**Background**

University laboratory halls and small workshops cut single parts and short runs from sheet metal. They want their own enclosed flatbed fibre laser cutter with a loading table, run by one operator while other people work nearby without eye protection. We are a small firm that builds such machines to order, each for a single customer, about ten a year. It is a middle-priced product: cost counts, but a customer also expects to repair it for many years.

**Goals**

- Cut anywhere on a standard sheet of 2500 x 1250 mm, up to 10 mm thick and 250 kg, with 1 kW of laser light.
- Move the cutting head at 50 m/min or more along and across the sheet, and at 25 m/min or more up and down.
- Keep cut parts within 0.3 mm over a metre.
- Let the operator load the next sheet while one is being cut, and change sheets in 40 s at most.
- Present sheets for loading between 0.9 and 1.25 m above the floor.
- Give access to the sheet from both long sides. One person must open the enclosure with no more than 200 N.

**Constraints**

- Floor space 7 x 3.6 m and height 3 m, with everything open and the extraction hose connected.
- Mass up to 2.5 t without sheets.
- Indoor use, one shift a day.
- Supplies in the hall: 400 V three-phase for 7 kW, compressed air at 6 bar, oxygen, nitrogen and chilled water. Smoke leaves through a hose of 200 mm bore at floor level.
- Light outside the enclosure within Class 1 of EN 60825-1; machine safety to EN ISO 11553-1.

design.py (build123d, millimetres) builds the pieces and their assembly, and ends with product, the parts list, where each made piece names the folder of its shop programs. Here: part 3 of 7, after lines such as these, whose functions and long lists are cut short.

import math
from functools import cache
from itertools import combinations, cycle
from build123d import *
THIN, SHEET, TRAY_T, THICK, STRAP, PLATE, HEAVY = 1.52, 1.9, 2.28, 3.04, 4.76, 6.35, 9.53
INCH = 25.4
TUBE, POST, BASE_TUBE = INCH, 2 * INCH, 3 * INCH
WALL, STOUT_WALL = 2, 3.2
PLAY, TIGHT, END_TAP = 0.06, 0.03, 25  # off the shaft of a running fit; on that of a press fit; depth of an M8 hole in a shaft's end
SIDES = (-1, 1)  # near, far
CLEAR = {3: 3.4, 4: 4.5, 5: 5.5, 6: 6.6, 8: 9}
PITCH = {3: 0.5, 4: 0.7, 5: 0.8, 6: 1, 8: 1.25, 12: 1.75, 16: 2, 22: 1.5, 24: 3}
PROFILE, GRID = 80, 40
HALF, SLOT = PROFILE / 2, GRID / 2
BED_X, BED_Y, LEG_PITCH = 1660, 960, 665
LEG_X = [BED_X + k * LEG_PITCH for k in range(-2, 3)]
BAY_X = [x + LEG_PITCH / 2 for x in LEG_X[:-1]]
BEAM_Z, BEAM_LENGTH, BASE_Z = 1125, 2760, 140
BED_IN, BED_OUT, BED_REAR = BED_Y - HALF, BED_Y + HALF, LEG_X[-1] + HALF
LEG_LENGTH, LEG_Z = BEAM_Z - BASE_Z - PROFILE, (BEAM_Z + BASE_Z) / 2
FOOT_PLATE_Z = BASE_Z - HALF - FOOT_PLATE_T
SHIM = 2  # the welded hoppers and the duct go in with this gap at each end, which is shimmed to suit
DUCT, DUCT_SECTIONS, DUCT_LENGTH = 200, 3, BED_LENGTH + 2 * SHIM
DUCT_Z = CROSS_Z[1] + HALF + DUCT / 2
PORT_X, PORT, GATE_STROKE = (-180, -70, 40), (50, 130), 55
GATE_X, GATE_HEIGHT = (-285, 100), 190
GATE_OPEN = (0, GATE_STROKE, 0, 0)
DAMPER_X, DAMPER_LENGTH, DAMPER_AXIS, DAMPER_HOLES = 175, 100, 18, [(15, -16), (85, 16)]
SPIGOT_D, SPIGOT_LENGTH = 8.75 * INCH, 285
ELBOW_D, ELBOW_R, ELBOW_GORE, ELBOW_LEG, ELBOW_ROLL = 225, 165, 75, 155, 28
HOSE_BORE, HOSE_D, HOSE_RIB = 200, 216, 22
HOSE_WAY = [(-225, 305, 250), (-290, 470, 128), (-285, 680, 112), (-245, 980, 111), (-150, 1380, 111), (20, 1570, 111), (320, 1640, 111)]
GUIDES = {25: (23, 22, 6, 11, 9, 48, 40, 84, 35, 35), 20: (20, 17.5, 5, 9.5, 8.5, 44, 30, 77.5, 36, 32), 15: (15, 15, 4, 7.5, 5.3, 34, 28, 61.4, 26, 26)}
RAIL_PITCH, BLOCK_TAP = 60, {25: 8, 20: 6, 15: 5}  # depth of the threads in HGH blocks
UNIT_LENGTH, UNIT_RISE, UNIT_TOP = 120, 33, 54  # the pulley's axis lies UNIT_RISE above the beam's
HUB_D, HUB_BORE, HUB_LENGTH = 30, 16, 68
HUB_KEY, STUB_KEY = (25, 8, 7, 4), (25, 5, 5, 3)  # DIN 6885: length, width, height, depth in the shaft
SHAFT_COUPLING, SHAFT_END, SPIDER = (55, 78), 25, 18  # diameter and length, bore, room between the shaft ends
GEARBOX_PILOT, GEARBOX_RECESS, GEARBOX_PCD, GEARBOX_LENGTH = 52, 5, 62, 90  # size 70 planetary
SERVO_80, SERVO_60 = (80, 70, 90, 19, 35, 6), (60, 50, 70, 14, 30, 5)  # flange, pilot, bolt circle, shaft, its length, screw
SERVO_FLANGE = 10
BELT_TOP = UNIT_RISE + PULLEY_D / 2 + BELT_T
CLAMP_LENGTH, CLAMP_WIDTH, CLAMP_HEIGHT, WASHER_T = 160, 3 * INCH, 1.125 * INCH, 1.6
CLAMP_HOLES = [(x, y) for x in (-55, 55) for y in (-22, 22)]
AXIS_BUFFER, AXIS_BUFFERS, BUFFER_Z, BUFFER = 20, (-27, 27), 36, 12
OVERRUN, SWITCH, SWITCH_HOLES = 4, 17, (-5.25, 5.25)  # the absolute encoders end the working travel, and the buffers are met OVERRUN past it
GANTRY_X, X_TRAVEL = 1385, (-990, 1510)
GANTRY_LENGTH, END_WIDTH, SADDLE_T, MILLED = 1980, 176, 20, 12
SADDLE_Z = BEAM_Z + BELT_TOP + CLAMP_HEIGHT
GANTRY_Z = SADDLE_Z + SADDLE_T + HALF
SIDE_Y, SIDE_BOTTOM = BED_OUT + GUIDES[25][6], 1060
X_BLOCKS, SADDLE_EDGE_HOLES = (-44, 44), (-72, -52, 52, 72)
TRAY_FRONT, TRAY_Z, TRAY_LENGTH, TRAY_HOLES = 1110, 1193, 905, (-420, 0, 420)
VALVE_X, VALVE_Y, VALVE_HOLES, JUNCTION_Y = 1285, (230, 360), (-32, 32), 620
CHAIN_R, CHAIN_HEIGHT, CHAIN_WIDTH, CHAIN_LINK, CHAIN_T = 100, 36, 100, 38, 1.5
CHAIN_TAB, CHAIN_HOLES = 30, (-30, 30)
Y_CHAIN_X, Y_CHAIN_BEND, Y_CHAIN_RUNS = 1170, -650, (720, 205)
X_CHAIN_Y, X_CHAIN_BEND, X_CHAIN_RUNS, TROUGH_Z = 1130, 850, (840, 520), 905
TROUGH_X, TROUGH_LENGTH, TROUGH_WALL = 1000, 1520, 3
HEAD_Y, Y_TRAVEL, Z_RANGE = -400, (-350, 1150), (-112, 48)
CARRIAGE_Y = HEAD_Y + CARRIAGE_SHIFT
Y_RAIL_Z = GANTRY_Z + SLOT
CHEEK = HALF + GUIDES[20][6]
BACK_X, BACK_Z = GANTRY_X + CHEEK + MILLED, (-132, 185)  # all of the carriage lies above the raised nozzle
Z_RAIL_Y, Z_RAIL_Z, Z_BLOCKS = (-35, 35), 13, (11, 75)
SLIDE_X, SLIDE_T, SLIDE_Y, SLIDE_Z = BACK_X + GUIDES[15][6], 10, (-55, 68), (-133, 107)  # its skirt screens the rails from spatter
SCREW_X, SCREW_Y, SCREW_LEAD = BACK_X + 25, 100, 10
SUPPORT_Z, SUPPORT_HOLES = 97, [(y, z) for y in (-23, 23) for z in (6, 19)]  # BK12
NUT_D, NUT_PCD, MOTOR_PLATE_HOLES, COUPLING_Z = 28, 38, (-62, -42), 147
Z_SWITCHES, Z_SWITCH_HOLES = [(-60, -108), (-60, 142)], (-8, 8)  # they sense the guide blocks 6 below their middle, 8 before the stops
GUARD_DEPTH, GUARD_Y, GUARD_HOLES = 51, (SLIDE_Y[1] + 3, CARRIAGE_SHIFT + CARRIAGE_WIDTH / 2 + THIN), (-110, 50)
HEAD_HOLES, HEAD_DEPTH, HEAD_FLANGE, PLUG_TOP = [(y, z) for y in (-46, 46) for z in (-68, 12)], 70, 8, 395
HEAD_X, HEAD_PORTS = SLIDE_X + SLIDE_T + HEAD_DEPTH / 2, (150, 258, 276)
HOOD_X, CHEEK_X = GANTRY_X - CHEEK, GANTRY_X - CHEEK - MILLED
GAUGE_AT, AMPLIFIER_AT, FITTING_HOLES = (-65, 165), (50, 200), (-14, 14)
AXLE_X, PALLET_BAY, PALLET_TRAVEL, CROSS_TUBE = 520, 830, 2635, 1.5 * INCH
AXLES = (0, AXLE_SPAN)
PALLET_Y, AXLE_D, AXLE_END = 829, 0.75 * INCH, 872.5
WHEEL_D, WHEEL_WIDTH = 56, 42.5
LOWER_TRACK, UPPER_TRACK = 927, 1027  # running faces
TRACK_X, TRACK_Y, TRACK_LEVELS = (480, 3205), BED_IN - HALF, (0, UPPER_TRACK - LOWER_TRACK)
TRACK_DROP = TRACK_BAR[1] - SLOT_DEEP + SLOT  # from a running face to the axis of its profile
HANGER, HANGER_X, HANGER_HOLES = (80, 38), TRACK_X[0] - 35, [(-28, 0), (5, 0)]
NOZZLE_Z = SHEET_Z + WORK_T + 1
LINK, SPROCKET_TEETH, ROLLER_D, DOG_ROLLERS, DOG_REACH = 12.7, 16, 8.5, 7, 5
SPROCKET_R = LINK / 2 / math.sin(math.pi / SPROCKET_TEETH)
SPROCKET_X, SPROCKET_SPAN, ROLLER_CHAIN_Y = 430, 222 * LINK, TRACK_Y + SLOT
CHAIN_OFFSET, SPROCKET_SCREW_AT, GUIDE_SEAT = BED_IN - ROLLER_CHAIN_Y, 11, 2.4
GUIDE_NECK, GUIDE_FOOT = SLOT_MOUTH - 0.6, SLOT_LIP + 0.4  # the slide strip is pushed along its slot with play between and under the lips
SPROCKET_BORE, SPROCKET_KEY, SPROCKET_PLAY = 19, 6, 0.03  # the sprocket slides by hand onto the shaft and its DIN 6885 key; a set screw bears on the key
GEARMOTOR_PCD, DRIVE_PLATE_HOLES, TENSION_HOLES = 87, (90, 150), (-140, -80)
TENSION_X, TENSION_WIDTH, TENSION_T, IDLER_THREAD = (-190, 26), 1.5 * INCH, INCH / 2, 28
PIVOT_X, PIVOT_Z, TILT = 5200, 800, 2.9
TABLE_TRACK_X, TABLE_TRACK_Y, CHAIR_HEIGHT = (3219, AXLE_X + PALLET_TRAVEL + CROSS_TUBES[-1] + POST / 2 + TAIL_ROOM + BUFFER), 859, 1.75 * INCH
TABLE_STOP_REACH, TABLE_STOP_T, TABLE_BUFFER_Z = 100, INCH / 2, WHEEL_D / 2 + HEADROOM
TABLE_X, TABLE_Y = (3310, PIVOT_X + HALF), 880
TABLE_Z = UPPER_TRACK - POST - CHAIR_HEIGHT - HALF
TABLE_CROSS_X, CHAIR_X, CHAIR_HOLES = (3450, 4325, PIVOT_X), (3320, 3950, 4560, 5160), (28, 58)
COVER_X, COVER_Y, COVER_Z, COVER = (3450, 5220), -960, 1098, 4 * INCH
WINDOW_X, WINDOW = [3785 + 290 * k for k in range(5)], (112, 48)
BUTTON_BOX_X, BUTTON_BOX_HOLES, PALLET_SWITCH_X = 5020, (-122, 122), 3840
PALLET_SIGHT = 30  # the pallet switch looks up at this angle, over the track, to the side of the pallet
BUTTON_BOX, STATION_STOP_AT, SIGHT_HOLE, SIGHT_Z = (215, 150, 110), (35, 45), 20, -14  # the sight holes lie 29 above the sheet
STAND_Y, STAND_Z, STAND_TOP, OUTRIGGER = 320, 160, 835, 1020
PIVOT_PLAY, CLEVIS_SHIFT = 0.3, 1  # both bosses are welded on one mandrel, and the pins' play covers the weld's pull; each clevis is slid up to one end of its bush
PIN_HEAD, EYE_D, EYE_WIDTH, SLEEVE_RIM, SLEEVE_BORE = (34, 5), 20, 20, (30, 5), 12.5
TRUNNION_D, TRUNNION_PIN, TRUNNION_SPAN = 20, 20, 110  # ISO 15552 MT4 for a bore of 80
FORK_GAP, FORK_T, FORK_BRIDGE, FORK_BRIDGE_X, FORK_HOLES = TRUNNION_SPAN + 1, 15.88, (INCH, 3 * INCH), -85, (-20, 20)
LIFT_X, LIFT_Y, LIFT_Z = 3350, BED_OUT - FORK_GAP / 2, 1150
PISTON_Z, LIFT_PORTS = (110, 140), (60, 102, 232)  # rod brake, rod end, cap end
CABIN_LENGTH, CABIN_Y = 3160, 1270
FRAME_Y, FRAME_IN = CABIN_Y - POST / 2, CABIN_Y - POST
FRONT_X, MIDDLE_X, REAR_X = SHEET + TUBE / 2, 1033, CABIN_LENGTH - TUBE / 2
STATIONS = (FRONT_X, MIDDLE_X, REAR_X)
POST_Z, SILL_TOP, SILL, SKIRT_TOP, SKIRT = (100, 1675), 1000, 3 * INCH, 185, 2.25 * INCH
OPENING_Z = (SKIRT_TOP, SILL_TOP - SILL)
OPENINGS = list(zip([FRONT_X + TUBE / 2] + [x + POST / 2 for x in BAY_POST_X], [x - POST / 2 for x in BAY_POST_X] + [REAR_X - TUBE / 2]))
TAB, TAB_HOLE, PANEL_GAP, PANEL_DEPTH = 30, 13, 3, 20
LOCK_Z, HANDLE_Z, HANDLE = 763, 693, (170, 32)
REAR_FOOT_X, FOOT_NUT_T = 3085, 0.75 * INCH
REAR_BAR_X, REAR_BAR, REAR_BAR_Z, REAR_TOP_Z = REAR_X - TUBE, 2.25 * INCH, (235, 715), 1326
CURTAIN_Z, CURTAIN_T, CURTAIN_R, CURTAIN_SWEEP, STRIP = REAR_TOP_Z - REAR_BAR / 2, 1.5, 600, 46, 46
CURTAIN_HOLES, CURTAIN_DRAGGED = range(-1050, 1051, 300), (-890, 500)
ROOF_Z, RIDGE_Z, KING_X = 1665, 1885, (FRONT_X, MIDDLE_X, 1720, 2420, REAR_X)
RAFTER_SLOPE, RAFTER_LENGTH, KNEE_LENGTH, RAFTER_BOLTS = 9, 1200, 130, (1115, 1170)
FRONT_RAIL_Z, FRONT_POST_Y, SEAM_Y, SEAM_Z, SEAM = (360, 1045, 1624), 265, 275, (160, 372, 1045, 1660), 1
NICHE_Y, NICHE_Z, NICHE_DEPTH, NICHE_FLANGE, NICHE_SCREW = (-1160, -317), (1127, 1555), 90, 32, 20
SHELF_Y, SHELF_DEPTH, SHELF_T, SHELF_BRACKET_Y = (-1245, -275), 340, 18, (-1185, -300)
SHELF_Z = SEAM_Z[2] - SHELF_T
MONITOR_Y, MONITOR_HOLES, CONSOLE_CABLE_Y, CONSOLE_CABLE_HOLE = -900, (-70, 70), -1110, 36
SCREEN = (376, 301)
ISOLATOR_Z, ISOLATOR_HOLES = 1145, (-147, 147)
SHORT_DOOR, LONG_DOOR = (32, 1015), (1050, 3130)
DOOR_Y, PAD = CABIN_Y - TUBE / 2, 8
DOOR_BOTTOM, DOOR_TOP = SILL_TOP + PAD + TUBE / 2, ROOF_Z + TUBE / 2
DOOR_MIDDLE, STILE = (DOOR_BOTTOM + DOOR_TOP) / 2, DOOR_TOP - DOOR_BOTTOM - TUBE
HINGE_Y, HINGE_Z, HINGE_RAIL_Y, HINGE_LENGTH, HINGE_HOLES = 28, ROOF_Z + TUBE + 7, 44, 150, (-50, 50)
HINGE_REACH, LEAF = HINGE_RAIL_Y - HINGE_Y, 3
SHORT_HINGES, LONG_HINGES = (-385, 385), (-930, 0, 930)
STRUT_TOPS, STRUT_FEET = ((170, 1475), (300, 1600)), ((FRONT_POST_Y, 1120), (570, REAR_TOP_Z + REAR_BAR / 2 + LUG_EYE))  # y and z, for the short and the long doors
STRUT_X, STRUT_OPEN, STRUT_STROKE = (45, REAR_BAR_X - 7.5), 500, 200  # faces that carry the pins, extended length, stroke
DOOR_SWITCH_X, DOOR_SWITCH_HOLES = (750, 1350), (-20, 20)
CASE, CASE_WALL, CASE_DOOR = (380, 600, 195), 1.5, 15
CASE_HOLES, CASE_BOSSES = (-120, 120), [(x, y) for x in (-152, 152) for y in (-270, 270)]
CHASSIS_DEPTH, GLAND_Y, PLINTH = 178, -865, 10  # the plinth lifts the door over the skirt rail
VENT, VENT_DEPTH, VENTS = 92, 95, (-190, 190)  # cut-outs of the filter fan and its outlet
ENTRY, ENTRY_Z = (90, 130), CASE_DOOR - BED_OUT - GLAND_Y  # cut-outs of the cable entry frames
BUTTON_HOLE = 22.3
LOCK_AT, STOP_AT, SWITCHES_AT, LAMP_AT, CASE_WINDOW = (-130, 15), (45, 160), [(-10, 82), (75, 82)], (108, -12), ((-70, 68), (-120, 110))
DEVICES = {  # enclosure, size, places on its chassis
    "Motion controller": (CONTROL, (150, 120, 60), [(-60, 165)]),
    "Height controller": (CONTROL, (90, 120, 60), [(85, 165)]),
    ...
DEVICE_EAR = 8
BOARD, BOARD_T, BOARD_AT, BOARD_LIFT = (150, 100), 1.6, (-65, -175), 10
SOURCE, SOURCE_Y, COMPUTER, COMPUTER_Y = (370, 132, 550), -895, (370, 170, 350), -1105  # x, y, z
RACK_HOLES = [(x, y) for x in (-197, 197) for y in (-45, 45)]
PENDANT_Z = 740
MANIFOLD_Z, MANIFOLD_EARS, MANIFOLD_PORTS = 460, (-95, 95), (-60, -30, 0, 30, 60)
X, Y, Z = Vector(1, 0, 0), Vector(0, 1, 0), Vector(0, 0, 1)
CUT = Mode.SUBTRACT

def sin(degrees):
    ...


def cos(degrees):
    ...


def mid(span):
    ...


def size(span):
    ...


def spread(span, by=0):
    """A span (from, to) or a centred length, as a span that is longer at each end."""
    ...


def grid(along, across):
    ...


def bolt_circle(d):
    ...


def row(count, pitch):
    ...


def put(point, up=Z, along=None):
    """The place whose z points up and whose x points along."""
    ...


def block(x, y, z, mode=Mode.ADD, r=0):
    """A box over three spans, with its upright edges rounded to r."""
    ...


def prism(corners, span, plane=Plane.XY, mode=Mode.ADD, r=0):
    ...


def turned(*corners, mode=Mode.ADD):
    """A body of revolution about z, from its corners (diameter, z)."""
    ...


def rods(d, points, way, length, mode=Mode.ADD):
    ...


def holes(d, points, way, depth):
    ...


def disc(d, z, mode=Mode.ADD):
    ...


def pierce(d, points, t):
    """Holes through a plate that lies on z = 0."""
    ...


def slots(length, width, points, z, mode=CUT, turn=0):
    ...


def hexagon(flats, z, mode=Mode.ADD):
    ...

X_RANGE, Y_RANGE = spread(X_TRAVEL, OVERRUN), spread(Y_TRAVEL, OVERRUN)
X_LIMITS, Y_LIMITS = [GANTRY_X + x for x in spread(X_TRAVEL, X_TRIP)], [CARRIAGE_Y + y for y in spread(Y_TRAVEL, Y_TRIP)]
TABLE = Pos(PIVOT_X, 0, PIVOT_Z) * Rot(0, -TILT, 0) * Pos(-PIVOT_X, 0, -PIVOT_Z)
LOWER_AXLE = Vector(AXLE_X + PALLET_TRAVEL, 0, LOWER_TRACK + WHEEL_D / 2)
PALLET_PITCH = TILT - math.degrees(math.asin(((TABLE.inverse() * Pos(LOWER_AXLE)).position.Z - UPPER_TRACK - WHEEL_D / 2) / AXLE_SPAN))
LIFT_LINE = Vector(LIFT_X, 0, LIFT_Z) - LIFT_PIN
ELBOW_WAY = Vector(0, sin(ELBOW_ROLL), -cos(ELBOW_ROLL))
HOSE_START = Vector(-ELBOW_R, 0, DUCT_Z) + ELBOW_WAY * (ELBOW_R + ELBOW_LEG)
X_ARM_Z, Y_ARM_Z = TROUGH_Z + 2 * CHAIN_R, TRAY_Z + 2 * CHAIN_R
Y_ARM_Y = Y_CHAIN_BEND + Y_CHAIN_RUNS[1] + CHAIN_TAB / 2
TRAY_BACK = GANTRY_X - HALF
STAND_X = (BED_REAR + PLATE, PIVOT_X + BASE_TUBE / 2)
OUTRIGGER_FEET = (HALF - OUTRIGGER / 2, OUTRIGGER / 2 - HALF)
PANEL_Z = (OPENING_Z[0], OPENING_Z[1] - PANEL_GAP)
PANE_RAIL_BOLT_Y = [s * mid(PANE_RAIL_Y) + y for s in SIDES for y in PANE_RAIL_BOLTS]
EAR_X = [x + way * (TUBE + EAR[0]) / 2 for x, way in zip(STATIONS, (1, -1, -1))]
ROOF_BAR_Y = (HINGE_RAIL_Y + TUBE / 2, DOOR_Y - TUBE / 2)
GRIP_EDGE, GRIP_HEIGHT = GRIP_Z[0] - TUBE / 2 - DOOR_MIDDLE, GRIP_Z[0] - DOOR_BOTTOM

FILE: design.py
def gearbox_case():
    with BuildPart() as p:
        disc(GEARBOX_PILOT, (-4.5, 0))
        disc(70, (0, 55))
        block(PROFILE, PROFILE, (55, GEARBOX_LENGTH), r=4)
        turned((0, -5), (16.1, -5), (16.1, 15), (40.1, 15), (40.1, GEARBOX_LENGTH - 4), (SERVO_80[1], GEARBOX_LENGTH - 4), (SERVO_80[1], GEARBOX_LENGTH), (0, GEARBOX_LENGTH), mode=CUT)
        holes(5, [(x, y, 0) for x, y in bolt_circle(GEARBOX_PCD)], Z, 12)
        holes(6, [(x, y, GEARBOX_LENGTH) for x, y in bolt_circle(SERVO_80[2])], -Z, 14)
    return p.part


def gearbox_output():
    with BuildPart() as p:
        disc(HUB_BORE, (-36, 16))
        disc(40, (15.1, 40))
        block((0, HUB_BORE / 2 + 2), STUB_KEY[1], (-34, -9))
    return p.part


def gearbox_input():
    with BuildPart() as p:
        disc(40, (40.5, 82))
        disc(SERVO_80[3], (54, 82), CUT)
    return p.part


def servo_case(frame, length):
    side, pilot, circle, shaft, _, screw = frame
    with BuildPart() as p:
        with BuildSketch() as section:
            Rectangle(side, side)
            chamfer(section.vertices(), side / 3)
        extrude(amount=length - 25)
        block(side, side, (0, SERVO_FLANGE), r=3)
        disc(pilot, (-3, 0))
        disc(side - 8, (0, length))  # encoder cap
        block((side / 2 - 6, side / 2 + 16), 18, (length - 52, length - 8))  # power and encoder sockets
        disc(shaft + 0.1, (-3, 20), CUT)
        disc(side / 2 + 1, (19.9, length - 39.9), CUT)
        pierce(CLEAR[screw], bolt_circle(circle), SERVO_FLANGE)
    return p.part


def servo_rotor(frame, length):
    with BuildPart() as p:
        disc(frame[3], (-frame[4], 20))
        disc(frame[0] / 2, (20, length - 40))
    return p.part


def ball_screw():
    with BuildPart() as p:
        turned((0, BACK_Z[0] + 2), (16, BACK_Z[0] + 2), (16, SUPPORT_Z), (12, SUPPORT_Z), (12, SUPPORT_Z + 40), (10, SUPPORT_Z + 40), (10, COUPLING_Z + 14), (0, COUPLING_Z + 14))
    return p.part


def ball_nut():
    with BuildPart() as p:
        disc(48, (0, 10))
        block(40, 50, (0, 10), Mode.INTERSECT)
        disc(NUT_D, (-45, 0))
        disc(16.1, 100, CUT)
        pierce(CLEAR[5], bolt_circle(NUT_PCD), 10)
    return p.part


def screw_support():
    with BuildPart() as p:
        block((-25, 7.5), 60, (0, 25))
        block((-25, 18), 34, (0, 25))
        disc(20.1, (0, 25), CUT)
        disc(28.1, (4, 21), CUT)
        holes(CLEAR[5], [(-25, y, z) for y, z in SUPPORT_HOLES], X, 40)
    return p.part


def support_bearings():
    with BuildPart() as p:
        turned((12, 0), (20, 0), (20, 4.05), (28, 4.05), (28, 20.95), (20, 20.95), (20, 35), (12, 35))
    return p.part


def coupling():
    with BuildPart() as p:
        turned((10, 0), (32, 0), (32, 12), (26, 13), (30, 15), (26, 17.5), (30, 20), (26, 22), (32, 23), (32, 35), (14, 35), (14, 17), (10, 17))
    return p.part


def shaft_coupling():
    with BuildPart() as p:
        disc(*SHAFT_COUPLING)
        for s in SIDES:
            disc(SHAFT_END, (s * SPIDER / 2, s * SHAFT_COUPLING[1] / 2), CUT)
    return p.part


def limit_switch():
    with BuildPart() as p:
        block(SWITCH, (-13.5, 14.5), (0, SWITCH))
        pierce(CLEAR[3], [(x, 0) for x in SWITCH_HOLES], SWITCH)
    return p.part


def z_switch():
    with BuildPart() as p:
        block(12, 26, (0, 25), r=1)
        pierce(CLEAR[3], [(0, y) for y in Z_SWITCH_HOLES], 25)
    return p.part


def cutting_head():
    back = -HEAD_DEPTH / 2
    with BuildPart() as p:
        turned((0, 15), (28, 15), (28, 24), (36, 24), (36, 40), (58, 78), (58, 95), (0, 95))  # ceramic body, sleeve and height sensor
        block(HEAD_DEPTH, HEAD_DEPTH, (95, 240), r=5)  # window and focus modules
        turned((0, 240), (56, 240), (56, 284), (42, 288), (42, 295), (0, 295))  # collimator and QBH socket
        turned((0, 295), (26, 295), (26, PLUG_TOP - 30), (12, PLUG_TOP), (0, PLUG_TOP))  # the fibre's QBH plug with its strain relief
        block((back, back + HEAD_FLANGE), 110, (115, 215))
        block((-back, -back + 3), 50, (102, 118))  # window drawer
        rods(16, [(5, -45, 190)], Y, 90)  # centring knobs
        rods(13, [(12, -48, z) for z in HEAD_PORTS], Y, 28)  # gas and water
        turned((0, 15), (11, 15), (11, 24), (30, 100), (0, 100), mode=CUT)
        holes(CLEAR[5], [(back, y, Y_RAIL_Z + z - NOZZLE_Z) for y, z in HEAD_HOLES], X, HEAD_FLANGE)
    return p.part


def nozzle():
    with BuildPart() as p:
        turned((1.5, 0), (5, 0), (28, 11), (28, 15), (11, 15), (11, 21), (8, 21), (1.5, 2))
    return p.part


def gas_regulator():
    with BuildPart() as p:
        block(44, 44, (0, 42), r=4)
        rods(30, [(0, 22, 21)], Y, 35)
        turned((0, 42), (14, 42), (14, 48), (50, 48), (50, 68), (44, 68), (44, 66), (0, 66))  # gauge
        holes(4, [(x, 0, 0) for x in FITTING_HOLES], Z, 9)
    return p.part


def amplifier():
    with BuildPart() as p:
        block(70, 40, (0, 26), r=3)
        holes(4, [(x, 0, 0) for x in FITTING_HOLES], Z, 9)
    return p.part


def gas_valve():
    with BuildPart() as p:
        block(40, 80, (0, 30), r=3)
        block(34, 40, (30, 72), r=4)
        block((-38, -17), 26, (42, 68))
        holes(4, [(0, y, 0) for y in VALVE_HOLES], Z, 9)
    return p.part


def energy_chain(lower, upper):
    """Its bend lies about the origin, and both runs lead toward +x."""
    path = Wire([Line((lower, -CHAIN_R), (0, -CHAIN_R)).edge(), ThreePointArc((0, -CHAIN_R), (-CHAIN_R, 0), (0, CHAIN_R)).edge(), Line((0, CHAIN_R), (upper, CHAIN_R)).edge()])
    count = round(path.length / CHAIN_LINK)
    links = [put(path @ ((k + 0.5) / count), Z, path % ((k + 0.5) / count)) for k in range(count)]
    with BuildSketch() as cheek:
        Circle(CHAIN_R + CHAIN_HEIGHT / 2)
        Circle(CHAIN_R - CHAIN_HEIGHT / 2, mode=CUT)
        Rectangle(2 * CHAIN_R, 4 * CHAIN_R, align=(Align.MIN, Align.CENTER), mode=CUT)
        for run, s in zip((lower, upper), SIDES):
            with Locations((0, s * CHAIN_R)):
                Rectangle(run + CHAIN_TAB, CHAIN_HEIGHT, align=(Align.MIN, Align.CENTER))
        with Locations(*links):
            Circle(6, mode=CUT)
    with BuildSketch() as rungs:
        with Locations(*[link * Pos(0, s * (CHAIN_HEIGHT / 2 - 1.2)) for link in links for s in SIDES]):
            Rectangle(16, CHAIN_T)
        with Locations(*[(run + CHAIN_TAB / 2, s * CHAIN_R + (CHAIN_T - CHAIN_HEIGHT) / 2) for run, s in zip((lower, upper), SIDES)]):
            Rectangle(CHAIN_TAB, CHAIN_T)
    with BuildPart() as p:
        extrude(rungs.sketch.moved(Pos(0, 0, CHAIN_T - CHAIN_WIDTH / 2)), CHAIN_WIDTH - 2 * CHAIN_T, dir=Z)
        extrude([face.moved(Pos(0, 0, z)) for face in cheek.faces() for z in (-CHAIN_WIDTH / 2, CHAIN_WIDTH / 2 - CHAIN_T)], CHAIN_T, dir=Z)
        holes(CLEAR[5], [(run + CHAIN_TAB / 2, s * CHAIN_R - CHAIN_HEIGHT / 2, z) for run, s in zip((lower, upper), SIDES) for z in CHAIN_HOLES], Y, CHAIN_T)
    return p.part


def damper_cylinder():
    with BuildPart() as p:
        block((0, DAMPER_LENGTH), 44, (0, 2 * DAMPER_AXIS))
        holes(10.1, [(0, 0, DAMPER_AXIS)], X, 10)
        holes(20.1, [(10, 0, DAMPER_AXIS)], X, GATE_STROKE + 10)
        pierce(CLEAR[5], DAMPER_HOLES, 2 * DAMPER_AXIS)
    return p.part


def damper_rod():
    reach = DAMPER_X + 10 - GATE_X[1]
    with BuildPart() as p:
        turned((0, -12), (8, -12), (8, 0), (10, 0), (10, reach), (20, reach), (20, reach + 10), (0, reach + 10))
    return p.part

def wheel():
    with BuildPart() as p:
        turned((AXLE_D + 0.05, 0), (30, 0), (30, 4), (WHEEL_D + 10, 4), (WHEEL_D + 10, 9), (WHEEL_D, 9), (WHEEL_D, WHEEL_WIDTH), (AXLE_D + 0.05, WHEEL_WIDTH))
    return p.part


def sprocket(driven):
    with BuildPart() as p:
        with BuildSketch():
            Circle(SPROCKET_R + 1)
            with PolarLocations(SPROCKET_R + 2, SPROCKET_TEETH):
                SlotCenterToCenter(4, ROLLER_D + 0.05, mode=CUT)
        extrude(amount=3.6, both=True)
        disc(42, (0, 18) if driven else 12)
        disc(SPROCKET_BORE if driven else 30.1, 40, CUT)
        if driven:
            block((0, 12.3), SPROCKET_KEY, 40, CUT)
            holes(5, [(0, 0, SPROCKET_SCREW_AT)], X, 21)
    return p.part


def idler_stud():
    with BuildPart() as p:
        turned((0, -9), (34, -9), (34, -6.1), (30, -6.1), (30, 6.1), (34, 6.1), (34, 9), (22, 9), (22, CHAIN_OFFSET), (12, CHAIN_OFFSET), (12, CHAIN_OFFSET + IDLER_THREAD), (0, CHAIN_OFFSET + IDLER_THREAD))
    return p.part


def roller_chain():  # rollers are drawn only where teeth meet them
    wraps = [(SPROCKET_SPAN * (s > 0) + s * SPROCKET_R * sin(k * 360 / SPROCKET_TEETH), SPROCKET_R * cos(k * 360 / SPROCKET_TEETH)) for s in SIDES for k in range(SPROCKET_TEETH // 2 + 1)]
    dogs = [(AXLE_X - SPROCKET_X + PALLET_TRAVEL * (s > 0) + x, s * SPROCKET_R) for s in SIDES for x in row(DOG_ROLLERS, LINK)]
    with BuildPart() as p:
        with BuildSketch(*[Plane.XY.offset(s * 5.5) for s in SIDES]):
            with Locations((SPROCKET_SPAN / 2, 0)):
                SlotCenterToCenter(SPROCKET_SPAN, 2 * SPROCKET_R + 11.8)
                SlotCenterToCenter(SPROCKET_SPAN, 2 * SPROCKET_R - 11.8, mode=CUT)
        extrude(amount=1.6, both=True)
        rods(ROLLER_D, [(x, y, -5) for x, y in wraps + dogs], Z, 10)
    return p.part


def chain_guide():
    with BuildPart() as p:
        block(size(TRACK_X), 18, (0, 6.4))
        block(size(TRACK_X), GUIDE_NECK, (-GUIDE_FOOT, 0))
        block(size(TRACK_X), 14, (-GUIDE_FOOT - 2, -GUIDE_FOOT))
        disc(CLEAR[4], 20, CUT)
        disc(9, (GUIDE_SEAT, 10), CUT)
    return p.part


def gearmotor():
    with BuildPart() as p:
        block(100, 100, (0, 12), r=12)
        disc(64, (12, 36))
        block(100, (-50, 72), (34, 112), r=10)
        rods(124, [(50, 40, 73)], X, 210)
        rods(130, [(260, 40, 73)], X, 80)  # brake and fan cowl
        block((100, 180), (-56, -10), (38, 108), r=4)  # terminal box
        disc(19.1, (0, 60), CUT)
        disc(60.2, (59.9, 86.1), CUT)
        holes(6, [(x, y, 0) for x, y in bolt_circle(GEARMOTOR_PCD)], Z, 12)
    return p.part


def gearmotor_shaft():
    tip = -PLATE - CHAIN_OFFSET - 3.6
    with BuildPart() as p:
        disc(SPROCKET_BORE - SPROCKET_PLAY, (tip, 60))
        disc(60, (60, 86))
        block((0, 12), SPROCKET_KEY - SPROCKET_PLAY, (tip, tip + 20))
    return p.part


LIFT_STROKE = LIFT_LINE.length - (LIFT_Z - TABLE_Z)


def lift_cylinder():
    with BuildPart() as p:
        block(95, 95, (-35, 270), r=12)
        block(130, TRUNNION_SPAN, 32, r=12)
        rods(TRUNNION_D - PLAY, [(0, -TRUNNION_SPAN / 2 - TRUNNION_PIN, 0)], Y, TRUNNION_SPAN + 2 * TRUNNION_PIN)
        for d, z in zip((16, 22, 44), LIFT_PORTS):
            rods(d, [(0, 0, z)], Y, 52)
        disc(25.1, (-35, PISTON_Z[0]), CUT)
        disc(80.1, (PISTON_Z[0], PISTON_Z[1] + LIFT_STROKE), CUT)
    return p.part


def lift_rod():
    eye = -LIFT_LINE.length
    with BuildPart() as p:
        disc(80, PISTON_Z)
        disc(25, (eye + 45, PISTON_Z[0]))
        block(24, 16, (eye, eye + 55))
        rods(44, [(0, -EYE_WIDTH / 2, eye)], Y, EYE_WIDTH)
        holes(EYE_D, [(0, -EYE_WIDTH / 2, eye)], Y, EYE_WIDTH)
    return p.part


def edge_sensor():
    with BuildPart() as p:
        block(104, (-46, -2), 92, r=3)
        rods(16, [(0, -2, 0)], Y, COVER / 2 - WALL + 2)
        holes(6, [(0, COVER / 2 - WALL, 0)], -Y, 14)
    return p.part


def eared_box(width, height, depth, ears, d, r=4, t=3):
    """A housing on a thin foot that carries its fixing holes."""
    xs, ys = zip(*ears)
    block(width, height, (0, depth), r=r)
    block((min(xs) - d - 1, max(xs) + d + 1), (min(ys) - d - 1, max(ys) + d + 1), (0, t))
    pierce(CLEAR[d], ears, t)


def button_box():
    with BuildPart() as p:
        eared_box(*BUTTON_BOX, [(x, -SLOT) for x in BUTTON_BOX_HOLES], 8)
        disc(22, (80, 110), CUT)
        holes(22, [(BUTTON_BOX[0] / 2, *STATION_STOP_AT)], -X, 30)  # emergency stop
    return p.part


def pallet_switch():
    with BuildPart() as p:
        eared_box(125, 70, 85, [(-80, SLOT), (80, SLOT)], 8)
        rods(56, [(10, -43, 32)], Y, 8)
        rods(18, [(0, 15, 82)], Vector(0, cos(PALLET_SIGHT), sin(PALLET_SIGHT)), 20)  # lens
    return p.part


def hinge_leaf(fixed):
    way, knuckles = (1, (0, 2, 4)) if fixed else (-1, (1, 3))
    step, floor = HINGE_LENGTH / 5, ROOF_Z + TUBE - HINGE_Z
    with BuildPart() as p:
        block(HINGE_LENGTH, (way * 7, way * 26), (floor, floor + LEAF))
        for k in knuckles:
            start = k * step - HINGE_LENGTH / 2 + 0.2
            rods(13, [(start, 0, 0)], X, step - 0.4)
            block((start, start + step - 0.4), (way * 4, way * 8), (floor, -1))
        rods(7 if fixed else 7.1, [(0.2 - HINGE_LENGTH / 2, 0, 0)], X, HINGE_LENGTH - 0.4, Mode.ADD if fixed else CUT)
        holes(CLEAR[5], [(x, way * HINGE_REACH, floor) for x in HINGE_HOLES], Z, LEAF)
    return p.part


def strut_eye(way):
    rods(22, [(-5.5, 0, 0)], X, 11)
    block(9, 14, (0, way * 26))
    holes(10.1, [(-5.5, 0, 0)], X, 11)


def strut_barrel():
    with BuildPart() as p:
        strut_eye(1)
        disc(28, (25, STRUT_STROKE + 70))
        disc(24.1, (38, STRUT_STROKE + 50), CUT)
        disc(14.1, (38, STRUT_STROKE + 70), CUT)
    return p.part


def strut_rod():
    piston = STRUT_STROKE + 50 - STRUT_OPEN
    with BuildPart() as p:
        strut_eye(-1)
        disc(14, (piston, -25))
        disc(24, (piston - 12, piston))
    return p.part


def door_switch():
    with BuildPart() as p:
        prism([(-20, -50), (0, -50), (0, 2), (20, 2), (20, 30), (-20, 30)], 60, Plane.YZ)
        holes(CLEAR[4], [(x, 0, -SILL / 2) for x in DOOR_SWITCH_HOLES], -Y, 20)
    return p.part


def curtain():
    """Before the last 400 of a sheet are cut, the strips are pulled back to hang behind the pallet."""
    drops = {}
    for x in row(48, STRIP):
        drop = 0 if CURTAIN_DRAGGED[0] < x < CURTAIN_DRAGGED[1] else 165 if abs(x) < BED_IN - STRIP / 2 else 70 if abs(x) < BED_OUT + STRIP else 300
        drops.setdefault(drop, []).append(Plane.YZ.offset(x - STRIP / 2 + 1))
    with BuildPart() as p:
        block(2 * CURTAIN_HOLES[-1] + 110, TUBE, (-CURTAIN_T, 0))
        holes(CLEAR[4], [(x, 0, 0) for x in CURTAIN_HOLES], -Z, CURTAIN_T)
        for drop, planes in drops.items():
            r, sweep = (8, 90) if drop else (CURTAIN_R, CURTAIN_SWEEP)
            with BuildSketch(mode=Mode.PRIVATE) as strip:
                with BuildLine():
                    bend = CenterArc((TUBE / 2, -r - CURTAIN_T / 2), r, 90, -sweep)
                    if drop:
                        PolarLine(bend @ 1, drop, -90)
                trace(line_width=CURTAIN_T)
            extrude([plane * face for plane in planes for face in strip.faces()], STRIP - 2, dir=X)
    return p.part


def ruled_pipe(skins):
    """A pipe through the rings of its outer and its inner skin."""
    folds = [Face.make_surface_from_curves(a.edge(), b.edge()) for skin in skins for a, b in zip(skin, skin[1:])]
    with BuildPart() as p:
        add(Solid(Shell(folds + [Face(skins[0][k], [skins[1][k]]) for k in (0, -1)])), clean=False)
    return p.part


def elbow():
    """Three gores of thin sheet, with a cone down to the hose."""
    mitres = [Plane(point, x_dir=(cos(a), 0, -sin(a)), z_dir=(sin(a), 0, cos(a))) for point, a in (((0, 0, ELBOW_R - ELBOW_GORE), 22.5), ((ELBOW_GORE, 0, ELBOW_R), 67.5))]
    cone = [Plane((ELBOW_R + ELBOW_LEG + x, 0, ELBOW_R), x_dir=-Z, z_dir=X) for x in (-12, 0, 30)]
    return ruled_pipe([
        [Wire.make_circle(wide / 2, Plane.XY.offset(-45)), *[Wire.make_ellipse(wide / 2 / cos(22.5), wide / 2, plane) for plane in mitres], *map(Wire.make_circle, (wide / 2, narrow / 2, narrow / 2), cone)]
        for wide, narrow in ((ELBOW_D, HOSE_BORE), (SPIGOT_D, HOSE_BORE - 3))
    ])


def hose():
    cuff = ELBOW_WAY * 35
    path = Spline(cuff, *[Vector(point) - HOSE_START for point in HOSE_WAY], tangents=(ELBOW_WAY, X))
    count = 2 * round(path.length / HOSE_RIB)
    planes = [Plane((0, 0, 0), x_dir=X, z_dir=ELBOW_WAY)]
    for k in range(count + 1):
        way, seam = path % (k / count), planes[-1].x_dir
        planes.append(Plane(path @ (k / count), x_dir=seam - way * seam.dot(way), z_dir=way))
    outside = [HOSE_BORE + 4] + [HOSE_D if k % 2 else HOSE_BORE + 4 for k in range(count + 1)]
    return ruled_pipe([[Wire.make_circle(d / 2 - wall, plane) for d, plane in zip(outside, planes)] for wall in (0, 2)])


def band_clamp(d):
    with BuildPart() as p:
        disc(d + 2, 14)
        block((d / 2, d / 2 + 12), 26, 14)
        disc(d, 14, CUT)
    return p.part


def monitor():
    face = Plane((-42, 0, 218), x_dir=-Y, z_dir=(-cos(10), 0, sin(10)))
    with BuildPart() as p:
        block(84, 220, (0, 14), r=20)
        block((-30, 10), 90, (14, 220), r=8)
        with BuildSketch(face):
            RectangleRounded(410, 350, 10)
        extrude(amount=22, both=True)
        with BuildSketch(face.offset(22)):
            with Locations((0, 6)):
                Rectangle(*SCREEN)
        extrude(amount=-3, mode=CUT)
        holes(4, [(0, y, 0) for y in MONITOR_HOLES], Z, 9)
    return p.part


def keyboard():
    with BuildPart() as p:
        with BuildSketch() as outline:
            Ellipse(112, 400)
            Rectangle(230, 480, mode=Mode.INTERSECT)
            fillet(outline.vertices().filter_by(lambda v: abs(v.Y) > 200), 30)
        extrude(amount=20)
        chamfer(p.edges().group_by(Axis.Z)[-1], 5)
        with BuildSketch(Plane.XY.offset(20)):
            for y, columns in ((72, 15), (-106, 3), (-180, 4)):
                with Locations((16, y)):
                    with GridLocations(19, 19, 6, columns):
                        Rectangle(16, 16)
        extrude(amount=6)
    return p.part


def pebble(length, width, height):
    with BuildPart() as p:
        slots(length, width, [(0, 0)], (0, height), Mode.ADD)
        fillet(p.edges().group_by(Axis.Z)[-1], min(0.7 * height, 0.3 * width))
    return p.part


def grommet(hole, t):
    with BuildPart() as p:
        turned((hole - 6, -2), (hole + 6, -2), (hole + 6, 0), (hole, 0), (hole, t), (hole + 1.2, t), (hole, t + 2), (hole - 6, t + 2))
    return p.part


def recessed_pull():
    with BuildPart() as p:
        slots(HANDLE[0] + 14, HANDLE[1] + 14, [(0, 0)], (THIN, 19), Mode.ADD)
        slots(*HANDLE, [(0, 0)], (0, 17))
    return p.part


def panel_device(head, height, depth=30):
    """A fitting for a hole of 22, with an M22 x 1.5 neck."""
    with BuildPart() as p:
        turned((0, -depth), (22, -depth), (22, 0), (28, 0), (28, 3), (min(head, 24), 3), (min(head, 24), height / 2), (head + 0.5, height / 2 + 0.5), (head, height - 1), (head - 6, height), (0, height))
    return p.part


def twin_button():
    with BuildPart() as p:
        disc(22, (-30, 0))
        block(30, 56, (0, 11), r=8)
        for s in SIDES:
            block(22, (s * 6, s * 24), (11, 14), r=4)
        block(22, 8, (11, 13))  # lamp
    return p.part


def cam_lock():
    with BuildPart() as p:
        add(panel_device(20, 10, 16))
        block(2, 8, (10, 16))
        rods(22, [(-2, 0, 25)], X, 4)  # its key
    return p.part


def bar_lock():
    with BuildPart() as p:
        turned((0, -POST), (16, -POST), (16, -20), (22, -20), (22, 0), (30, 0), (26, 5), (0, 5))
        block(8, 8, (-POST - THICK + 0.2, -POST))
        block(2, 10, (2, 5), CUT)
        holes(5, [(0, 0, -POST - THICK)], Z, 14)
    return p.part


def isolator():
    with BuildPart() as p:
        block((-70, 12), 270, (0, 65), r=3)
        block(20, 2 * ISOLATOR_HOLES[1] + 16, (0, 3))
        pierce(CLEAR[5], [(0, y) for y in ISOLATOR_HOLES], 3)
        rods(50, [(-29, 0, 65)], Z, 6)
        block((-35, -23), 56, (71, 86), r=3)
    return p.part


def enclosure(vented=False):
    width, height, depth = CASE
    with BuildPart() as p:
        block(width, height, (-depth, 0))
        block(width - 2 * CASE_WALL, height - 2 * CASE_WALL, (CASE_WALL - depth, 0), CUT)
        rods(14, [(x, y, -depth + CASE_WALL) for x, y in CASE_BOSSES], Z, depth - CASE_WALL - CHASSIS_DEPTH)
        holes(6, [(x, y, -CHASSIS_DEPTH) for x, y in CASE_BOSSES], -Z, 13)
        for x in CASE_HOLES:
            block(spread((x, x), 15), (-height / 2 - PLINTH, -height / 2), (CASE_DOOR - PROFILE, 0))
        holes(CLEAR[8], [(x, -height / 2 - PLINTH, CASE_DOOR - HALF - SLOT) for x in CASE_HOLES], Y, PLINTH + CASE_WALL)
        block(width, ENTRY[1], spread((ENTRY_Z, ENTRY_Z), ENTRY[0] / 2), CUT)
        for y in VENTS * vented:
            block((width / 2 - CASE_WALL, width / 2), spread((y, y), VENT / 2), spread((-VENT_DEPTH,) * 2, VENT / 2), CUT)
    return p.part


def vent(depth):
    """A louvred filter frame that snaps into the wall; the deep one holds the fan."""
    with BuildPart() as p:
        block(116, 116, (0, 14), r=6)
        block(VENT, VENT, (-depth, 0))
        prism([(s * (VENT / 2 + out), z) for s in SIDES for out, z in ((0.6, -CASE_WALL), (0, -CASE_WALL - 4))[::-s]], 16, Plane.XZ)  # barbs
        block(VENT - 3, VENT - 3, (-depth, 10), CUT)
        with Locations(*[(0, y, 12) for y in row(6, 14)]):
            Box(84, 9, 4, mode=CUT)
    return p.part


def cable_entry():
    """A split frame that snaps into the wall and squeezes its foam seal round the cables."""
    with BuildPart() as p:
        block(ENTRY[0] + 20, ENTRY[1] + 20, (0, 10), r=6)
        block(*ENTRY, (-7, 0))
        prism([(s * (ENTRY[0] / 2 + out), z) for s in SIDES for out, z in ((0.6, -CASE_WALL), (0, -CASE_WALL - 4))[::-s]], 16, Plane.XZ)  # barbs
        block(ENTRY[0] - 3, ENTRY[1] - 3, (-7, 10), CUT)
    return p.part


def enclosure_door(fittings, window=False):
    with BuildPart() as p:
        block(*CASE[:2], (0, CASE_DOOR), r=2)
        block(CASE[0] - 2 * CASE_WALL, CASE[1] - 2 * CASE_WALL, (0, CASE_DOOR - CASE_WALL), CUT)
        pierce(BUTTON_HOLE, fittings, CASE_DOOR)
        if window:
            block(*CASE_WINDOW, (0, CASE_DOOR), CUT, r=8)
    return p.part


def device(name):
    width, height, depth = DEVICES[name][1]
    with BuildPart() as p:
        eared_box(width, height, depth, [(0, s * (height / 2 + DEVICE_EAR)) for s in SIDES], 4, r=2)
        for s in SIDES:
            block(width - 10, (s * (height / 2 - 14), s * height / 2), (depth - 12, depth), CUT)  # terminal wells
    return p.part


def rack_unit(sizes):
    with BuildPart() as p:
        eared_box(*sizes, RACK_HOLES, 5, t=3.5)
        with Locations(*[(0, -sizes[1] / 2, sizes[2] / 2 + z) for z in row(8, 24)]):
            Box(sizes[0] - 100, 6, 10, mode=CUT)  # air slots
    return p.part


def board_spacer():
    with BuildPart() as p:
        hexagon(5.5, (0, BOARD_LIFT))
        disc(3, (-5, 0))
        disc(3, (3, BOARD_LIFT), CUT)
    return p.part


def pendant():
    with BuildPart() as p:
        block(72, (-190, -18), (0, 50), r=10)
        block(26, (-20, 14), (0, 3), r=4)
        pierce(CLEAR[8], [(0, 0)], 3)
        rods(30, [(0, -110, 50), (0, -155, 50)], Z, 14)
        holes(22, [(0, -58, 50)], -Z, 30)
    return p.part


def manifold():
    with BuildPart() as p:
        eared_box(36, 160, 36, [(0, y) for y in MANIFOLD_EARS], 8)
        rods(18, [(-28, y, 18) for y in MANIFOLD_PORTS], X, 76)
    return p.part


def socket_strip():
    with BuildPart() as p:
        block(390, 60, (0, 45), r=6)
        holes(38, [(x + 25, 0, 45) for x in row(6, 52)], -Z, 16)
    return p.part


# ---------------------------------------------------------------- where the copies stand


def on(places, *spots):
    return [place * spot for place in places for spot in spots]


def at(places, points, z=0, up=Z, along=None):
    """Places at a hole pattern of each parent."""
    return on(places, *[put((x, y, z), up, along) for x, y in points])


def strut(side, x, foot, top):
    """The places of a gas spring's two eyes."""
    low, high = (Vector(x + 6, side * y, z) for y, z in (foot, top))
    return [put(eye, (high - low).normalized(), X) for eye in (low, high)]


FLIP = Rot(180, 0, 0)
FOOT_PLATES = [Pos(x, s * BED_Y, FOOT_PLATE_Z) for s in SIDES for x in LEG_X[::2]]
GUSSETS = [put((x + d * HALF, s * (BED_Y + SLOT), LEG_Z - up * LEG_LENGTH / 2), Z * up, X * d) for s in SIDES for up in SIDES for x in LEG_X[up < 0:] for d in SIDES if LEG_X[0] < x + d < LEG_X[-1]]
HOPPER_WALLS = [put((x - d * (LEG_PITCH / 2 - HALF - SHIM), 0, DUCT_Z), X * d, Y * d) for x in BAY_X for d in SIDES]
DUCT_ENDS = [put((BED_X + s * DUCT_LENGTH / 2, 0, DUCT_Z), X * s, Y * s) for s in SIDES]
DAMPERS = [put((x, -DUCT / 2, DUCT_Z), -Y) for x in BAY_X]
GATES = [damper * Pos(opened, 0, 0) for damper, opened in zip(DAMPERS, GATE_OPEN)]
TRACKS = [put((mid(TRACK_X), s * TRACK_Y, top - TRACK_DROP), Z * -s) for top in (LOWER_TRACK, UPPER_TRACK) for s in SIDES]
TRACK_STOPS = [put((TRACK_X[0], s * (TRACK_Y - SLOT), LOWER_TRACK), -X, -Y) for s in SIDES]
HANGERS = [put((HANGER_X, s * BED_IN, BEAM_Z - SLOT), Y * -s) for s in SIDES]
PALLET_DRIVES = [put((SPROCKET_X, s * BED_IN, top - TRACK_DROP), Y * s) for s, top in zip(SIDES, (LOWER_TRACK, UPPER_TRACK))]
CHAIN_GUIDES = [Pos(mid(TRACK_X), s * ROLLER_CHAIN_Y, top - TRACK_DROP + SLOT) for s, top in zip(SIDES, (LOWER_TRACK, UPPER_TRACK))]
TENSIONERS = on(PALLET_DRIVES, Pos(SPROCKET_SPAN, 0, 0))
PALLETS = [Pos(LOWER_AXLE) * Rot(0, -PALLET_PITCH, 0), Pos(AXLE_X, 0, UPPER_TRACK + WHEEL_D / 2)]
TOW_ENDS = [put(pallet.position + Y * s * AXLE_END, Y * s, X * -s) for s, pallet in zip(SIDES, PALLETS)]
AXLE_ENDS = [pallet * put((x, s * AXLE_END, 0), Y * s) for tow, pallet in zip(SIDES, PALLETS) for x in AXLES for s in SIDES if (x, s) != (0, tow)]

X_SPAN, Y_SPAN = BEAM_LENGTH + UNIT_LENGTH, GANTRY_LENGTH + UNIT_LENGTH
X_RAILS = [put((BED_X, s * BED_OUT, BEAM_Z + SLOT), Y * s) for s in SIDES]
Y_RAILS = [put((GANTRY_X + s * HALF, 0, Y_RAIL_Z), X * s) for s in SIDES]
# reversing units: X front near and far, X rear near and far, Y near and far
UNITS = [put((BED_X + e * X_SPAN / 2, s * BED_Y, BEAM_Z + UNIT_RISE), Y * e, X * -e) for e in SIDES for s in SIDES] + [put((GANTRY_X, s * Y_SPAN / 2, GANTRY_Z + UNIT_RISE), X * -s, Y * -s) for s in SIDES]
STUBS = [UNITS[k] * put((0, 0, s * HUB_LENGTH / 2), Z * -s, -X) for k, s in enumerate(SIDES)]
GEARBOXES = [UNITS[1] * put((0, 0, -HALF), -Z), UNITS[5] * Pos(0, 0, HALF)]
SERVOS = [GEARBOXES[0] * put((0, 0, GEARBOX_LENGTH), Z, -X), GEARBOXES[1] * Pos(0, 0, GEARBOX_LENGTH)]
CLAMPS = [Pos(GANTRY_X, s * BED_Y, BEAM_Z + BELT_TOP) for s in SIDES] + [put((GANTRY_X, CARRIAGE_Y, GANTRY_Z + BELT_TOP), Z, Y)]
JAWS = on(CLAMPS, Rot(0, 0, 90), Rot(0, 0, -90))
CLAMP_SEATS = at(CLAMPS[:2], CLAMP_HOLES, CLAMP_HEIGHT + SADDLE_T) + at(CLAMPS[2:], CLAMP_HOLES, CLAMP_HEIGHT + MILLED)
LIMIT_SLOTS = [put((x, -BED_OUT, BEAM_Z - SLOT), -Y) for x in X_LIMITS] + [put((TRAY_BACK, y, GANTRY_Z - SLOT), -X, -Y) for y in Y_LIMITS]
LIMITS = LIMIT_SLOTS[:2] + on(LIMIT_SLOTS[2:], Pos(0, 0, TRAY_T))
STOP_REACH = CLAMP_LENGTH / 2 + AXIS_BUFFER + PLATE
END_STOPS = [clamp * put((end + e * STOP_REACH, 0, HALF - BELT_TOP), Z, Y * e) for clamp, travel in zip(CLAMPS, (X_RANGE, X_RANGE, Y_RANGE)) for e, end in zip(SIDES, travel)]
SADDLES = [put((GANTRY_X, s * BED_Y, SADDLE_Z), Z, X * s) for s in SIDES]
SIDE_SEATS = at(SADDLES, [(x, SIDE_Y + MILLED / 2 - BED_Y) for x in SADDLE_EDGE_HOLES], SADDLE_T)
SIDE_PLATES = [put((GANTRY_X, s * SIDE_Y, BEAM_Z + SLOT), Y * s, X * -s) for s in SIDES]
TRAYS = [Pos(TRAY_BACK, s * TRAY_LENGTH / 2, TRAY_Z - TRAY_T) for s in SIDES]
CHAIN_ARMS = [put((GANTRY_X, SIDE_Y + MILLED, X_ARM_Z), -Z, Y), put((CHEEK_X, Y_ARM_Y, Y_ARM_Z), -Z, -X)]
X_CHAIN = put((X_CHAIN_BEND, X_CHAIN_Y, TROUGH_Z + CHAIN_HEIGHT / 2 + CHAIN_R), -Y)
Y_CHAIN = put((Y_CHAIN_X, Y_CHAIN_BEND, TRAY_Z + CHAIN_HEIGHT / 2 + CHAIN_R), X)
TROUGH_BRACKETS = [put((x, BED_OUT, TROUGH_Z - TROUGH_WALL), -Z, Y) for x in LEG_X[:3]]
BACK = [put((BACK_X, HEAD_Y, Y_RAIL_Z), X)]
FRONT_CHEEK = [put((GANTRY_X - CHEEK, CARRIAGE_Y, Y_RAIL_Z), -X, -Y)]
Z_RAILS = at(BACK, [(y, Z_RAIL_Z) for y in Z_RAIL_Y], along=Y)
Z_SCREW = [Pos(SCREW_X, HEAD_Y + SCREW_Y, Y_RAIL_Z)]
Z_MOTOR = on(Z_SCREW, Pos(0, 0, BACK_Z[1] + MILLED))
Z_STOP = [Pos(BACK_X, HEAD_Y, Y_RAIL_Z + BACK_Z[0] - STRAP)]
SCREW_GUARD = [put((BACK_X, HEAD_Y + GUARD_Y[1], Y_RAIL_Z), -Y)]
SLIDE = [put((SLIDE_X, HEAD_Y, Y_RAIL_Z), X)]
HOOD = [put((HOOD_X, CARRIAGE_Y, Y_RAIL_Z), X)]
TIP = (HEAD_X, HEAD_Y, NOZZLE_Z)

STAND_FLANGES = [put((BED_REAR, s * STAND_Y, STAND_Z), X) for s in SIDES]
STAND_FEET = [(PIVOT_X, s * STAND_Y) for s in SIDES] + [(STAND_X[1] + POST / 2, y) for y in OUTRIGGER_FEET]
PIVOTS = [put((PIVOT_X, s * STAND_Y, PIVOT_Z), Y * s, Z) for s in SIDES]
CLEVISES = [TABLE * put((PIVOT_X, s * (STAND_Y + CLEVIS_SHIFT), TABLE_Z - HALF), -Z) for s in SIDES]
TABLE_BEAMS = [TABLE * put((mid(TABLE_X), s * TABLE_Y, TABLE_Z), Y * s) for s in SIDES]
CHAIRS = [TABLE * put((x + 3 * INCH * (s < 0), s * TABLE_Y, TABLE_Z + HALF), Z, Y * s) * Pos(0, -3 * INCH, 0) for s in SIDES for x in CHAIR_X]
TABLE_STOPS = [TABLE * put((TABLE_TRACK_X[1] + TABLE_STOP_T * (s > 0), s * TABLE_TRACK_Y, UPPER_TRACK), X * -s, Y * -s) for s in SIDES]
TABLE_SIDE = [TABLE * put((0, -TABLE_Y - HALF, TABLE_Z), -Y)]
SENSORS = [TABLE * put((x, COVER_Y + COVER / 2, COVER_Z + COVER / 2), -Y) for x in WINDOW_X]
PALLET_SWITCH = [TABLE * Pos(PALLET_SWITCH_X, -TABLE_Y - HALF, TABLE_Z + HALF)]
LIFT_ARMS, LIFT_CHEEKS = ([put((LIFT_X, s * (LIFT_Y + out * (FORK_GAP + FORK_T) / 2) + FORK_T / 2, LIFT_Z), -Y) for s in SIDES] for out in (1, -1))
LIFT_BRIDGES = [put((LIFT_X + FORK_BRIDGE_X, s * BED_OUT, LIFT_Z), Y * -s) for s in SIDES]
LIFTS = [put((LIFT_X, s * LIFT_Y, LIFT_Z), LIFT_LINE.normalized(), (Y * s).cross(LIFT_LINE)) for s in SIDES]
LIFT_PLATES = [TABLE * put((LIFT_X, s * (TABLE_Y + HALF), TABLE_Z), Y * s) for s in SIDES]

CABIN_FEET = [(x, s * FRAME_Y, z) for s in SIDES for x, z in ((FRONT_X, POST_Z[0]), (REAR_FOOT_X, SKIRT_TOP - SKIRT))]
FOOT_NUTS = [put((x, y, z - FOOT_NUT_T), Z, Y) for x, y, z in CABIN_FEET + [(x, y, STAND_Z - BASE_TUBE / 2) for x, y in STAND_FEET]]
TABS = [put((opening[e > 0], s * (CABIN_Y - (PANEL_DEPTH if (s, k) == (-1, 0) else 4)), OPENING_Z[u > 0]), Y * -s, X * -e if s * e * u > 0 else Z * -u) for s in SIDES for k, opening in enumerate(OPENINGS) for e in SIDES for u in SIDES]
RAFTERS = [put((x, s * TUBE / 2, RIDGE_Z), Vector(0, s * sin(RAFTER_SLOPE), cos(RAFTER_SLOPE)), Vector(0, s * cos(RAFTER_SLOPE), -sin(RAFTER_SLOPE))) for s in SIDES for x in STATIONS]
RAFTER_SEATS = at(RAFTERS, [(x, 0) for x in RAFTER_BOLTS], TUBE / 2)
REAR_SEATS = [put((REAR_BAR_X - TUBE / 2, s * y, z), -X) for s in SIDES for y, z in [(FRAME_Y, z) for z in REAR_BAR_Z] + [(FRAME_Y - TUBE / 2 - 2, REAR_TOP_Z)]]
REAR_SEATS += [put((REAR_BAR_X - TUBE / 2, y, REAR_TOP_Z), -X) for y in PANE_RAIL_BOLT_Y]
REAR_WALL = [put((CABIN_LENGTH, 0, 0), X)]
EARS = [put((x, s * TUBE / 2, RIDGE_Z), Y * s) for s in SIDES for x in EAR_X]
ROOF_TIES = [put((FRONT_X + TUBE / 2, 0, FRONT_RAIL_Z[-1]), X), put((REAR_BAR_X + TUBE / 2, 0, REAR_TOP_Z), X)]
FRONT_RAILS = [put((FRONT_X, 0, z), Z, Y) for z in FRONT_RAIL_Z]
CURTAIN = [put((REAR_BAR_X, 0, CURTAIN_Z), Z, Y)]
CONSOLE_WALL = [put((0, 0, 0), X)]
WALL_LUGS = [put((FRONT_X + TUBE / 2, s * (FRAME_IN + TUBE / 2), z), X, Y * s) for s in SIDES for z in FRONT_RAIL_Z]
NICHE = [put((SHEET, y, z), up, X.cross(up)) for y, z, up in ((mid(NICHE_Y), NICHE_Z[0], -Z), (mid(NICHE_Y), NICHE_Z[1], Z), (NICHE_Y[0], mid(NICHE_Z), -Y), (NICHE_Y[1], mid(NICHE_Z), Y))]
NICHE_X = SHEET + NICHE_DEPTH / 2
MONITOR = [Pos(NICHE_X, MONITOR_Y, NICHE_Z[0])]
SHELF_BRACKETS = [put((0, y, SHELF_Z), -Y) for y in SHELF_BRACKET_Y]
SERVICE_PANEL = [put((mid(OPENINGS[0]), -CABIN_Y, mid(PANEL_Z)), Y, -X)]
LOCK = at(SERVICE_PANEL, [(0, LOCK_Z - mid(PANEL_Z))])
BAY_PANELS = [put((mid(opening), CABIN_Y - 4, mid(OPENING_Z)), Y) for opening in OPENINGS]
ISOLATOR = [put((FRONT_X, CABIN_Y, ISOLATOR_Z), Y)]
ELBOW = [put((0, 0, DUCT_Z), -X, ELBOW_WAY)]

SHORT_DOORS, LONG_DOORS = ([Pos(mid(door), 0, 0) * Rot(0, 0, turn) for turn in (0, 180)] for door in (SHORT_DOOR, LONG_DOOR))
DOOR_FACE, DOOR_BACK = put((0, -CABIN_Y, DOOR_MIDDLE), -Y), put((0, TUBE - CABIN_Y, DOOR_BOTTOM + GRIP_HEIGHT / 2), Y)

HINGES = [door * Pos(x, -HINGE_Y, HINGE_Z) for doors, spots in ((SHORT_DOORS, SHORT_HINGES), (LONG_DOORS, LONG_HINGES)) for door in doors for x in spots]
STRUTS = [strut(s, *ends) for ends in zip(STRUT_X, STRUT_FEET, STRUT_TOPS) for s in SIDES]
FINS = [put(top.position - X * (6 + HEAVY * (s > 0)), X * s, Y * s) for s, (_, top) in zip(cycle(SIDES), STRUTS)]
DOOR_SWITCHES = [put((x, s * FRAME_IN, SILL_TOP), Z, X * s) for x in DOOR_SWITCH_X for s in SIDES]

ENCLOSURES = [put((x, CASE_DOOR - BED_OUT, BASE_Z + HALF + PLINTH + CASE[1] / 2), -Y) for x in BAY_X[1:]]
CHASSIS = on(ENCLOSURES, Pos(0, 0, STRAP - CHASSIS_DEPTH))
VENT_PLACES = at(ENCLOSURES[2:], [(CASE[0] / 2, y) for y in VENTS], -VENT_DEPTH, X, -Z)
ENTRIES = on(ENCLOSURES, *[put((s * CASE[0] / 2, 0, ENTRY_Z), X * s, Z) for s in SIDES])
BOARD_PLACE = at(CHASSIS[:1], [BOARD_AT], BOARD_LIFT)
POWER_DOOR = on(ENCLOSURES[1:2], Pos(0, 0, CASE_DOOR))
DECK_Z = BASE_Z + HALF + STRAP
RACKS = [Pos(BAY_X[0], y, DECK_Z) for y in (SOURCE_Y, COMPUTER_Y)]
MANIFOLD = [put((LEG_X[3] - SLOT, BED_OUT, MANIFOLD_Z), Y)]
PENDANT = [put((BED_X - SLOT, -BED_OUT, PENDANT_Z), -Y)]


def side_bar(z):
    return put((0, -DOOR_Y, z), -Y)


def uprights(reach):
    return [put((s * reach, -DOOR_Y, DOOR_MIDDLE), -Y, Z) for s in SIDES]


def roof_bars(*reaches):
    return [put((s * reach, -mid(ROOF_BAR_Y), DOOR_TOP), Z, Y) for reach in reaches for s in SIDES]


def mounted(name):
    return at([CHASSIS[DEVICES[name][0]]], DEVICES[name][2])


def rail_screws(rails, guide, count, every):
    return at(rails, [(x, 0) for x in row(count, RAIL_PITCH)[::every]], GUIDES[guide][1] - GUIDES[guide][4])


def chain_ends(levels, way):
    """Places at the holes in the four ends of the energy chains, each end's at its level above the face that carries it."""
    ends = [chain * Pos(run + CHAIN_TAB / 2, s * CHAIN_R - CHAIN_HEIGHT / 2) for chain, runs in ((X_CHAIN, X_CHAIN_RUNS), (Y_CHAIN, Y_CHAIN_RUNS)) for run, s in zip(runs, SIDES)]
    return [end * put((0, level, z), way) for end, level in zip(ends, levels) for z in CHAIN_HOLES]


STEEL, SHEET_STEEL, ZINC_SHEET, SHAFT_STEEL, TURNING_STEEL = "mild steel S235", "steel DC01", "galvanised steel DX51D", "steel C45", "free-cutting steel 11SMnPb30"
STRONG_STEEL = "structural steel S355"
EXTRUDED, MACHINED, FOLDED = "aluminium 6063-T6", "aluminium 6061-T6", "aluminium 5052-H32"
CREAM, BLUE, WHITE, GREY, DARK, BROWN = "#d3d3b8 paint", "#2d5a9e paint", "#dcdde0 paint", "#9aa8ad paint", "#2b3340 paint", "#4d3a1e paint"
SILVER, ZINC, BLACK, RED, IVORY = "aluminium", "zinc steel", "black plastic", "#b3202a plastic", "#dfe3e0 plastic"


def made(material, finish):
    return {"material": material, "finish": finish}


def bought(name, finish=None, material=None, grams=None, *threads, **more):
    facts = {"bought": name, "finish": finish, "material": material, "grams": grams, "threads": sum(threads, []), **more}
    return {key: value for key, value in facts.items() if value}


def tapped(d, points, way, depth, male=False, pitch=None):
    return [{"male": male, "d": d, "pitch": pitch or PITCH[d], "from": point, "to": Vector(point) + way * depth} for point in points]


def stem(d, start, end, pitch=None):
    return tapped(d, [(0, 0, start)], Z, end - start, True, pitch)


def runner(guide, grams):
    screw, height, holes_at = GUIDES[guide][2], GUIDES[guide][6], grid(*GUIDES[guide][8:])
    return bought(f"lightly preloaded ball guide block HGH{guide}CA with wipers", "steel", "bearing steel 100Cr6", grams, tapped(screw, [(x, y, height) for x, y in holes_at], -Z, BLOCK_TAP[guide]))


X_SERVO = "AC servo motor, frame 80, 230 V 1 kW, 3.2 N m, absolute encoder"
Y_SERVO = "AC servo motor, frame 80, 230 V 750 W, 2.4 N m, absolute encoder"
Z_SERVO = "AC servo motor, frame 60, 230 V 400 W, 1.27 N m, absolute encoder, spring brake 24 V"
GEARBOX_UNIT = "planetary gearbox, size 70, 10:1, 40 N m, 72 N m peak, 5 arcmin, with a clamp hub for the motor"
BALL_SCREW_UNIT = "ball screw SFU1610 with flanged nut, end machined for BK12"
SUPPORT_UNIT = "fixed support BK12 with paired angular contact bearings and lock nut"
GEARMOTOR_UNIT = "worm gear motor 400 V 550 W, 2800 rpm, 40:1, 37 N m, with brake and absolute encoder"
IDLER_UNIT = "idler sprocket 08B, 16 teeth, ball bearing on a stud M12"
DAMPER_UNIT = "compact pneumatic cylinder 20 x 55"
LIFT_UNIT = "pneumatic cylinder ISO 15552, bore 80, with trunnion MT4, swivel rod eye, spring-applied rod brake of 5 kN and two end switches"
SHORT_STAY_UNIT, STAY_UNIT = (f"gas spring stay 14/28, 500 long, stroke 200, {force} N, progression 1.3, damped both ways to 0.1 m/s, with a friction brake of 80 N" for force in (850, 1300))
HINGE_UNIT = "butt hinge 150 x 52"
ENCLOSURE_UNIT = "steel enclosure 380 x 600 x 210 with door"
